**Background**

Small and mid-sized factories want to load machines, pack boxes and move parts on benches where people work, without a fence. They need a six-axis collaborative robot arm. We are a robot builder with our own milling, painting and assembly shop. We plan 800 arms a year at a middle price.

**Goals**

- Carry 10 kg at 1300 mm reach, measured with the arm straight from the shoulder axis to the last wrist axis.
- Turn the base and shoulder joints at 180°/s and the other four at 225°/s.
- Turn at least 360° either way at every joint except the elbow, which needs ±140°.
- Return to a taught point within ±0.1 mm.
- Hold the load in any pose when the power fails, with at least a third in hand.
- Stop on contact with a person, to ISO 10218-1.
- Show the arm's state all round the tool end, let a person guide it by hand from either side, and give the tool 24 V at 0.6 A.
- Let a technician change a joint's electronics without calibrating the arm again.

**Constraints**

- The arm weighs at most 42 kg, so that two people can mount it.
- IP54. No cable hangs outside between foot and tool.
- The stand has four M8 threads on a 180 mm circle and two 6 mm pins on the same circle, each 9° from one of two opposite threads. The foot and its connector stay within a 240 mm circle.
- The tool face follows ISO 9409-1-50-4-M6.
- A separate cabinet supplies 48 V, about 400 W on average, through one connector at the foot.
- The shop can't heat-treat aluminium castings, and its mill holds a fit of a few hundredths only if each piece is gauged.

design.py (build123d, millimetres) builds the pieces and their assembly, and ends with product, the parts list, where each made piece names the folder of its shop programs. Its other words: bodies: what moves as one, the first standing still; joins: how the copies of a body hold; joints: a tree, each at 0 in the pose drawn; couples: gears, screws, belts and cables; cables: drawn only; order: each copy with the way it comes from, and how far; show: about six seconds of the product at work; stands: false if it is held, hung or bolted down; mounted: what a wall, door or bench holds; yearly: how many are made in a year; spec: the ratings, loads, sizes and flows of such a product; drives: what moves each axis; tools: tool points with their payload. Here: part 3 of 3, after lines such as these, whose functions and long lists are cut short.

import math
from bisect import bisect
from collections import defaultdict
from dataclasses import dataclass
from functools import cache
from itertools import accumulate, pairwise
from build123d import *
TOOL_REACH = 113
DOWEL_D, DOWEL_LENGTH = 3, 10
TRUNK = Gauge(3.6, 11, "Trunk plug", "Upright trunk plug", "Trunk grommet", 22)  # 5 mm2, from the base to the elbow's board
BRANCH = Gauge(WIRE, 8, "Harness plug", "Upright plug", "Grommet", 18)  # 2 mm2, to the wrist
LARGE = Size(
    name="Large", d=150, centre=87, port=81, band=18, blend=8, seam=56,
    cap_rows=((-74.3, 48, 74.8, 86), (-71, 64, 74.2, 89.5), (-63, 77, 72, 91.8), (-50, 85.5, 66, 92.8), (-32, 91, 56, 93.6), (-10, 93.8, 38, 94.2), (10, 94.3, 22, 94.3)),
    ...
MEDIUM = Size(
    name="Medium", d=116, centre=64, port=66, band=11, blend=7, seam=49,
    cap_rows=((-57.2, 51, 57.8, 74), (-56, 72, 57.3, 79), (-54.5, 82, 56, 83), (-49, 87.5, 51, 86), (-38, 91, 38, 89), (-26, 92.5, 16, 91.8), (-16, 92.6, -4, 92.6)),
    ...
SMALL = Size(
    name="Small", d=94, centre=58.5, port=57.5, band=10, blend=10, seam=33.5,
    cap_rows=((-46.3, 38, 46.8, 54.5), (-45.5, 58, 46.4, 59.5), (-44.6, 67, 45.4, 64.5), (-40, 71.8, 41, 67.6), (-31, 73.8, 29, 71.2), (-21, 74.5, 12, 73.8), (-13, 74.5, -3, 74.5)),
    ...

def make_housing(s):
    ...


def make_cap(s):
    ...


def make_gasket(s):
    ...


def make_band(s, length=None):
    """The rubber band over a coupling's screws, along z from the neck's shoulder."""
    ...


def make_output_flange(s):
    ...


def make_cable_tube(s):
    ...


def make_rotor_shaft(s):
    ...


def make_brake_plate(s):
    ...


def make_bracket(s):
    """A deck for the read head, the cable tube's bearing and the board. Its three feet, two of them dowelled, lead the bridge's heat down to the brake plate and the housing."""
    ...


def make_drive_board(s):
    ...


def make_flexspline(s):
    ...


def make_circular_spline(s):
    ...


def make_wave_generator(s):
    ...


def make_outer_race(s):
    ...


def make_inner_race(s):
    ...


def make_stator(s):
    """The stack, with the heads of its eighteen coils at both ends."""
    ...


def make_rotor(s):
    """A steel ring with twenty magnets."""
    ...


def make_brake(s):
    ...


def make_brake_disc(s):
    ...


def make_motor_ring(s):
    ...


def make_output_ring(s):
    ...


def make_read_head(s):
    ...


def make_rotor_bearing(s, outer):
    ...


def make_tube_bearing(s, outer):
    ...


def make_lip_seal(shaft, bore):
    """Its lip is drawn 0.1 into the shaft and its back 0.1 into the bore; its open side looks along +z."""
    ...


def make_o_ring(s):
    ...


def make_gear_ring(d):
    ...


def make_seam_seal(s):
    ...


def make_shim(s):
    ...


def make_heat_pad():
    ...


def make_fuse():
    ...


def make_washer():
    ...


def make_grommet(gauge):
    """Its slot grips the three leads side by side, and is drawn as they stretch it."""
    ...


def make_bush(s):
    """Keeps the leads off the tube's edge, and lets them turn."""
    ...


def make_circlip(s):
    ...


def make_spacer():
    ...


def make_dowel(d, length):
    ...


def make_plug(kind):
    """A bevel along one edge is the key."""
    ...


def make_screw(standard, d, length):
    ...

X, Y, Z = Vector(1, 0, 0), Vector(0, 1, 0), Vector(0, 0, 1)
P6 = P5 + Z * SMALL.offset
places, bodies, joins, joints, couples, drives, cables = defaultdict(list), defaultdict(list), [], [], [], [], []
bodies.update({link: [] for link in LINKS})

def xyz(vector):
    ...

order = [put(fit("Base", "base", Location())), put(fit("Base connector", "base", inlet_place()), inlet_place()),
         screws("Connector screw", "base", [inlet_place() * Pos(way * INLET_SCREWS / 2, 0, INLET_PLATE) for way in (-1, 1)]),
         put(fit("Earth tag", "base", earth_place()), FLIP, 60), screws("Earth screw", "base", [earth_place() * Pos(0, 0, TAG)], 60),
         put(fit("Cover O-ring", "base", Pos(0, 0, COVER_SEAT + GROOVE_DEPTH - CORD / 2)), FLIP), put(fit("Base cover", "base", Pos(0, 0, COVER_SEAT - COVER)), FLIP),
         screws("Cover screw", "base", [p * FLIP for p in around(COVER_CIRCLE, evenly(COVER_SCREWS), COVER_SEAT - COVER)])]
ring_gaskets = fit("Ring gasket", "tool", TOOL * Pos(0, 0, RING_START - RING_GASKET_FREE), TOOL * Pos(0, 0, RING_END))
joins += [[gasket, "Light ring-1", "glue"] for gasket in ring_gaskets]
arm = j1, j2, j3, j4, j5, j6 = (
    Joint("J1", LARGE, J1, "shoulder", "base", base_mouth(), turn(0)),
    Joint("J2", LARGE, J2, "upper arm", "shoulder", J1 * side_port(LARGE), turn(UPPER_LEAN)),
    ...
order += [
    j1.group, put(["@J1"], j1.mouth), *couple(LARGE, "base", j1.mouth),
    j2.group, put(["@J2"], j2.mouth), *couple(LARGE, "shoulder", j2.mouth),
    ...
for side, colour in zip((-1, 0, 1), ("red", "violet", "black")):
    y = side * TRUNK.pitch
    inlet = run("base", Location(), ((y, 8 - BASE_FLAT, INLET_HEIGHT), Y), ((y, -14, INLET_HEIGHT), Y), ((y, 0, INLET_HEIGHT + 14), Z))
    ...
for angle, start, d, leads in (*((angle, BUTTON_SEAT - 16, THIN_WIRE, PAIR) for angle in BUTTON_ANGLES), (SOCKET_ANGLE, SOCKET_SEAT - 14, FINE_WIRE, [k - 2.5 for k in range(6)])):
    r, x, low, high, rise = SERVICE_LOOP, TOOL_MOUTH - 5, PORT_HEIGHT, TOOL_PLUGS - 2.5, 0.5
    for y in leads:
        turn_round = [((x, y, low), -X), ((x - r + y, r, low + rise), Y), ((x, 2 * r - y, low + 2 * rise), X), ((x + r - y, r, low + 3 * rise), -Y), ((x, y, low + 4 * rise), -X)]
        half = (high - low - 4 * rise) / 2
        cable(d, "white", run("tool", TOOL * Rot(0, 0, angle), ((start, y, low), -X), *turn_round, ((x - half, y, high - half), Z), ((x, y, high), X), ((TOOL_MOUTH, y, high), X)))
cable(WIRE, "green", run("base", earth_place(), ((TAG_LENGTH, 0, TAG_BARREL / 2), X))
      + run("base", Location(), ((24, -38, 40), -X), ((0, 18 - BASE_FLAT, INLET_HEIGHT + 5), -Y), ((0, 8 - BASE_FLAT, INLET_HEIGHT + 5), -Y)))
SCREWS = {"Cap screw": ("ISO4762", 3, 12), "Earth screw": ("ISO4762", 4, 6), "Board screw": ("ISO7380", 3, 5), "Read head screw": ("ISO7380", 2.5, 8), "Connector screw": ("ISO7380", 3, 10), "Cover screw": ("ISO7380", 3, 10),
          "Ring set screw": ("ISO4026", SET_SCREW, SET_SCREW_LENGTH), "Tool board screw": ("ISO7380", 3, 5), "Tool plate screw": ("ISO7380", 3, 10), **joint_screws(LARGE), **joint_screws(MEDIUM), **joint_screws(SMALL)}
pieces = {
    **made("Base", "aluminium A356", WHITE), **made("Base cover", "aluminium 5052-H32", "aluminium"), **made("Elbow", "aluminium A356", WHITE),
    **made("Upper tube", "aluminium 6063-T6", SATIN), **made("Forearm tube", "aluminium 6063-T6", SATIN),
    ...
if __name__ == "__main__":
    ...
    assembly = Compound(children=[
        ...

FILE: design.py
        *[at * make_o_ring(LARGE) for at in places["Large O-ring"]],  # Large O-ring
        *[at * make_shim(LARGE) for at in places["Large bearing shim"]],  # Large bearing shim
        *[at * make_bush(LARGE) for at in places["Large cable bush"]],  # Large cable bush
        *[at * make_circlip(LARGE) for at in places["Large circlip"]],  # Large circlip
        *[at * make_gear_ring(LARGE.gear_rings[0]) for at in places["Large spline O-ring"]],  # Large spline O-ring
        *[at * make_gear_ring(LARGE.gear_rings[1]) for at in places["Large flexspline O-ring"]],  # Large flexspline O-ring
        *[at * make_seam_seal(LARGE) for at in places["Large seam seal"]],  # Large seam seal
        *[at * make_screw(*SCREWS["Large bracket screw"]) for at in places["Large bracket screw"]],  # Large bracket screw
        *[at * make_screw(*SCREWS["Large coupling screw"]) for at in places["Large coupling screw"]],  # Large coupling screw
        *[at * make_screw(*SCREWS["Large gear screw"]) for at in places["Large gear screw"]],  # Large gear screw
        *[at * make_screw(*SCREWS["Large output screw"]) for at in places["Large output screw"]],  # Large output screw
        *[at * make_screw(*SCREWS["Large plate screw"]) for at in places["Large plate screw"]],  # Large plate screw
        *[at * make_screw(*SCREWS["Large brake screw"]) for at in places["Large brake screw"]],  # Large brake screw
        *[at * make_housing(MEDIUM) for at in places["Medium housing"]],  # Medium housing
        *[at * make_cap(MEDIUM) for at in places["Medium cap"]],  # Medium cap
        *[at * make_gasket(MEDIUM) for at in places["Medium cap gasket"]],  # Medium cap gasket
        *[at * make_band(MEDIUM) for at in places["Medium band"]],  # Medium band
        *[at * make_output_flange(MEDIUM) for at in places["Medium output flange"]],  # Medium output flange
        *[at * make_cable_tube(MEDIUM) for at in places["Medium cable tube"]],  # Medium cable tube
        *[at * make_rotor_shaft(MEDIUM) for at in places["Medium rotor shaft"]],  # Medium rotor shaft
        *[at * make_brake_plate(MEDIUM) for at in places["Medium brake plate"]],  # Medium brake plate
        *[at * make_bracket(MEDIUM) for at in places["Medium encoder bracket"]],  # Medium encoder bracket
        *[at * make_drive_board(MEDIUM) for at in places["Medium drive board"]],  # Medium drive board
        *[at * make_flexspline(MEDIUM) for at in places["Medium flexspline"]],  # Medium flexspline
        *[at * make_circular_spline(MEDIUM) for at in places["Medium circular spline"]],  # Medium circular spline
        *[at * make_wave_generator(MEDIUM) for at in places["Medium wave generator"]],  # Medium wave generator
        *[at * make_outer_race(MEDIUM) for at in places["Medium outer race"]],  # Medium outer race
        *[at * make_inner_race(MEDIUM) for at in places["Medium inner race"]],  # Medium inner race
        *[at * make_stator(MEDIUM) for at in places["Medium stator"]],  # Medium stator
        *[at * make_rotor(MEDIUM) for at in places["Medium rotor"]],  # Medium rotor
        *[at * make_brake(MEDIUM) for at in places["Medium brake"]],  # Medium brake
        *[at * make_brake_disc(MEDIUM) for at in places["Medium brake disc"]],  # Medium brake disc
        *[at * make_motor_ring(MEDIUM) for at in places["Medium motor ring"]],  # Medium motor ring
        *[at * make_output_ring(MEDIUM) for at in places["Medium output ring"]],  # Medium output ring
        *[at * make_read_head(MEDIUM) for at in places["Medium read head"]],  # Medium read head
        *[at * make_rotor_bearing(MEDIUM, False) for at in places["Medium bearing inner ring"]],  # Medium bearing inner ring
        *[at * make_rotor_bearing(MEDIUM, True) for at in places["Medium bearing outer ring"]],  # Medium bearing outer ring
        *[at * make_tube_bearing(MEDIUM, False) for at in places["Medium tube bearing inner ring"]],  # Medium tube bearing inner ring
        *[at * make_tube_bearing(MEDIUM, True) for at in places["Medium tube bearing outer ring"]],  # Medium tube bearing outer ring

        *[at * make_lip_seal(MEDIUM.journal_d, MEDIUM.seal_d) for at in places["Medium web seal"]],  # Medium web seal
        *[at * make_lip_seal(MEDIUM.nose_d, MEDIUM.nose_seal_d) for at in places["Medium nose seal"]],  # Medium nose seal
        *[at * make_o_ring(MEDIUM) for at in places["Medium O-ring"]],  # Medium O-ring
        *[at * make_shim(MEDIUM) for at in places["Medium bearing shim"]],  # Medium bearing shim
        *[at * make_bush(MEDIUM) for at in places["Medium cable bush"]],  # Medium cable bush
        *[at * make_circlip(MEDIUM) for at in places["Medium circlip"]],  # Medium circlip
        *[at * make_gear_ring(MEDIUM.gear_rings[0]) for at in places["Medium spline O-ring"]],  # Medium spline O-ring
        *[at * make_gear_ring(MEDIUM.gear_rings[1]) for at in places["Medium flexspline O-ring"]],  # Medium flexspline O-ring
        *[at * make_seam_seal(MEDIUM) for at in places["Medium seam seal"]],  # Medium seam seal
        *[at * make_screw(*SCREWS["Medium bracket screw"]) for at in places["Medium bracket screw"]],  # Medium bracket screw
        *[at * make_screw(*SCREWS["Medium coupling screw"]) for at in places["Medium coupling screw"]],  # Medium coupling screw
        *[at * make_screw(*SCREWS["Medium gear screw"]) for at in places["Medium gear screw"]],  # Medium gear screw
        *[at * make_screw(*SCREWS["Medium output screw"]) for at in places["Medium output screw"]],  # Medium output screw
        *[at * make_screw(*SCREWS["Medium plate screw"]) for at in places["Medium plate screw"]],  # Medium plate screw
        *[at * make_screw(*SCREWS["Medium brake screw"]) for at in places["Medium brake screw"]],  # Medium brake screw
        *[at * make_housing(SMALL) for at in places["Small housing"]],  # Small housing
        *[at * make_cap(SMALL) for at in places["Small cap"]],  # Small cap
        *[at * make_gasket(SMALL) for at in places["Small cap gasket"]],  # Small cap gasket
        *[at * make_band(SMALL) for at in places["Small band"]],  # Small band
        *[at * make_output_flange(SMALL) for at in places["Small output flange"]],  # Small output flange
        *[at * make_cable_tube(SMALL) for at in places["Small cable tube"]],  # Small cable tube
        *[at * make_rotor_shaft(SMALL) for at in places["Small rotor shaft"]],  # Small rotor shaft
        *[at * make_brake_plate(SMALL) for at in places["Small brake plate"]],  # Small brake plate
        *[at * make_bracket(SMALL) for at in places["Small encoder bracket"]],  # Small encoder bracket
        *[at * make_drive_board(SMALL) for at in places["Small drive board"]],  # Small drive board
        *[at * make_flexspline(SMALL) for at in places["Small flexspline"]],  # Small flexspline
        *[at * make_circular_spline(SMALL) for at in places["Small circular spline"]],  # Small circular spline
        *[at * make_wave_generator(SMALL) for at in places["Small wave generator"]],  # Small wave generator
        *[at * make_outer_race(SMALL) for at in places["Small outer race"]],  # Small outer race
        *[at * make_inner_race(SMALL) for at in places["Small inner race"]],  # Small inner race
        *[at * make_stator(SMALL) for at in places["Small stator"]],  # Small stator
        *[at * make_rotor(SMALL) for at in places["Small rotor"]],  # Small rotor
        *[at * make_brake(SMALL) for at in places["Small brake"]],  # Small brake
        *[at * make_brake_disc(SMALL) for at in places["Small brake disc"]],  # Small brake disc
        *[at * make_motor_ring(SMALL) for at in places["Small motor ring"]],  # Small motor ring
        *[at * make_output_ring(SMALL) for at in places["Small output ring"]],  # Small output ring
        *[at * make_read_head(SMALL) for at in places["Small read head"]],  # Small read head
        *[at * make_rotor_bearing(SMALL, False) for at in places["Small bearing inner ring"]],  # Small bearing inner ring
        *[at * make_rotor_bearing(SMALL, True) for at in places["Small bearing outer ring"]],  # Small bearing outer ring
        *[at * make_tube_bearing(SMALL, False) for at in places["Small tube bearing inner ring"]],  # Small tube bearing inner ring
        *[at * make_tube_bearing(SMALL, True) for at in places["Small tube bearing outer ring"]],  # Small tube bearing outer ring
        *[at * make_lip_seal(SMALL.journal_d, SMALL.seal_d) for at in places["Small web seal"]],  # Small web seal
        *[at * make_lip_seal(SMALL.nose_d, SMALL.nose_seal_d) for at in places["Small nose seal"]],  # Small nose seal
        *[at * make_o_ring(SMALL) for at in places["Small O-ring"]],  # Small O-ring
        *[at * make_shim(SMALL) for at in places["Small bearing shim"]],  # Small bearing shim
        *[at * make_bush(SMALL) for at in places["Small cable bush"]],  # Small cable bush
        *[at * make_circlip(SMALL) for at in places["Small circlip"]],  # Small circlip
        *[at * make_gear_ring(SMALL.gear_rings[0]) for at in places["Small spline O-ring"]],  # Small spline O-ring
        *[at * make_gear_ring(SMALL.gear_rings[1]) for at in places["Small flexspline O-ring"]],  # Small flexspline O-ring
        *[at * make_seam_seal(SMALL) for at in places["Small seam seal"]],  # Small seam seal
        *[at * make_screw(*SCREWS["Small bracket screw"]) for at in places["Small bracket screw"]],  # Small bracket screw
        *[at * make_screw(*SCREWS["Small coupling screw"]) for at in places["Small coupling screw"]],  # Small coupling screw
        *[at * make_screw(*SCREWS["Small gear screw"]) for at in places["Small gear screw"]],  # Small gear screw
        *[at * make_screw(*SCREWS["Small output screw"]) for at in places["Small output screw"]],  # Small output screw
        *[at * make_screw(*SCREWS["Small plate screw"]) for at in places["Small plate screw"]],  # Small plate screw
        *[at * make_screw(*SCREWS["Small brake screw"]) for at in places["Small brake screw"]],  # Small brake screw
        *[at * make_plug("Trunk plug") for at in places["Trunk plug"]],  # Trunk plug
        *[at * make_plug("Upright trunk plug") for at in places["Upright trunk plug"]],  # Upright trunk plug
        *[at * make_plug("Harness plug") for at in places["Harness plug"]],  # Harness plug
        *[at * make_plug("Upright plug") for at in places["Upright plug"]],  # Upright plug
        *[at * make_plug("Large motor plug") for at in places["Large motor plug"]],  # Large motor plug
        *[at * make_plug("Motor plug") for at in places["Motor plug"]],  # Motor plug
        *[at * make_plug("Two-pole plug") for at in places["Two-pole plug"]],  # Two-pole plug
        *[at * make_plug("Six-pole plug") for at in places["Six-pole plug"]],  # Six-pole plug
        *[at * make_fuse() for at in places["Fuse"]],  # Fuse
        *[at * make_spacer() for at in places["Board spacer"]],  # Board spacer
        *[at * make_grommet(TRUNK) for at in places["Trunk grommet"]],  # Trunk grommet
        *[at * make_grommet(BRANCH) for at in places["Grommet"]],  # Grommet
        *[at * make_dowel(DOWEL_D, DOWEL_LENGTH) for at in places["Dowel"]],  # Dowel
        *[at * make_dowel(*LARGE.pin) for at in places["Large dowel"]],  # Large dowel
        *[at * make_screw(*SCREWS["Ring set screw"]) for at in places["Ring set screw"]],  # Ring set screw
        *[at * make_heat_pad() for at in places["Heat pad"]],  # Heat pad
        *[at * make_washer() for at in places["Cap washer"]],  # Cap washer
        *[at * make_washer() for at in places["Tool plate washer"]],  # Tool plate washer
        *[at * make_screw(*SCREWS["Cap screw"]) for at in places["Cap screw"]],  # Cap screw
        *[at * make_screw(*SCREWS["Board screw"]) for at in places["Board screw"]],  # Board screw
        *[at * make_screw(*SCREWS["Read head screw"]) for at in places["Read head screw"]],  # Read head screw
        *[at * make_screw(*SCREWS["Connector screw"]) for at in places["Connector screw"]],  # Connector screw
        *[at * make_screw(*SCREWS["Earth screw"]) for at in places["Earth screw"]],  # Earth screw
        *[at * make_screw(*SCREWS["Cover screw"]) for at in places["Cover screw"]],  # Cover screw
        *[at * make_screw(*SCREWS["Tool board screw"]) for at in places["Tool board screw"]],  # Tool board screw
        *[at * make_screw(*SCREWS["Tool plate screw"]) for at in places["Tool plate screw"]],  # Tool plate screw
    ])

# Supply rails, all from the cabinet's 48 V through the base connector, with the black wire as their return:
#   Motors, 48 V: red wire, from board to board. 8 A mean; the cabinet's 10 A inlet gives 50 A at most, and its fuse is 40 A.
#     To the elbow's board 5 mm2 and plugs of 40 A (80 A peak): J2 alone draws 27 A rated and 43 A peak, J1 to J3 together 62 A, all six 76 A.
#     On to the wrist 2 mm2 and plugs of 15 A (30 A peak), behind a slow 15 A fuse on the elbow's board: 14 A rated, 21 A peak. The cabinet's brake resistor lies on the arm's side of the contactors.
#   Safety, 48 V, 1.2 A: a core of the violet lead, with a 1 A fuse on each board. It alone feeds the brakes and the gate drivers' 12 V; no motor can feed back into it.
#   Logic, 48 V, 1 A: a core of the violet lead, with a 1 A fuse on each board, and never cut: 5 V and 3.3 V for processors, encoders and bus, and the tool's 24 V, 0.6 A.
# The stop button, in the cabinet, slows the drives; then two contactors open the motors' rail and two relays the safety rail: the gates go dead and the brakes close, whatever a processor does.
# To free the arm, a hold-to-run button feeds the safety rail and one brake is released, with the motors' rail open; a 48 V battery on these two thin cores does so without mains.
# Each motor: the six-MOSFET bridge of its own drive board (rated and peak: 23 and 36 A large, 13 and 21 A medium, 4 and 7 A small), by the yellow, green and blue leads.
# Each brake: the safety rail and, in series, that board's low-side switch, which is read back, by the brown pair; a 33 V clamp quenches the coil, and its springs close it.
# Each pair of encoder rings: that board's serial input, by the grey six-core lead.
# Buttons and tool socket: the tool board, by the white leads. All boards: the CAN pair in the violet lead.
# Each joint's zero is set on its output flange's pin and stored in its read head; the pins and notches carry it from link to link.
product = {
    "name": "Six-axis collaborative robot arm, 10 kg, 1300 mm",
    "yearly": 800,
    "pieces": pieces,
    "bodies": dict(bodies),
    "joins": joins,
    "joints": joints,
    "couples": couples,
    "drives": drives,
    "cables": cables,
    "order": order,
    "tools": [{"on": "Tool plate-1", "at": xyz(P6 + X * TOOL_REACH), "payload_kg": 10}],
    "stands": False,
    "mounted": ["Base-1"],
    "show": [
        {"move": {"J1": -40, "J2": 75, "J3": 10, "J4": -85, "J5": 90, "J6": 60}, "seconds": 1.6},
        {"move": {"J1": -40, "J2": 88, "J3": 20, "J4": -18, "J5": 0, "J6": 90}, "seconds": 0.9},
        {"move": {"J1": 20, "J2": 45, "J3": -25, "J4": 70, "J5": 0, "J6": -100}, "seconds": 1.2},
        {"move": {"J1": 90, "J2": 85, "J3": 10, "J4": -5, "J5": 0, "J6": -280}, "seconds": 1.2},
        {"move": {"J1": 0, "J2": 0, "J3": 0, "J4": 0, "J5": 0, "J6": 0}, "seconds": 1.6}],
    "spec": {"grams": 37800, "volts": 48, "watts": 400, "ip": 54, "mates": [["Base-1", "PCD 180"], ["Tool plate-1", "PCD 50"]]},
}
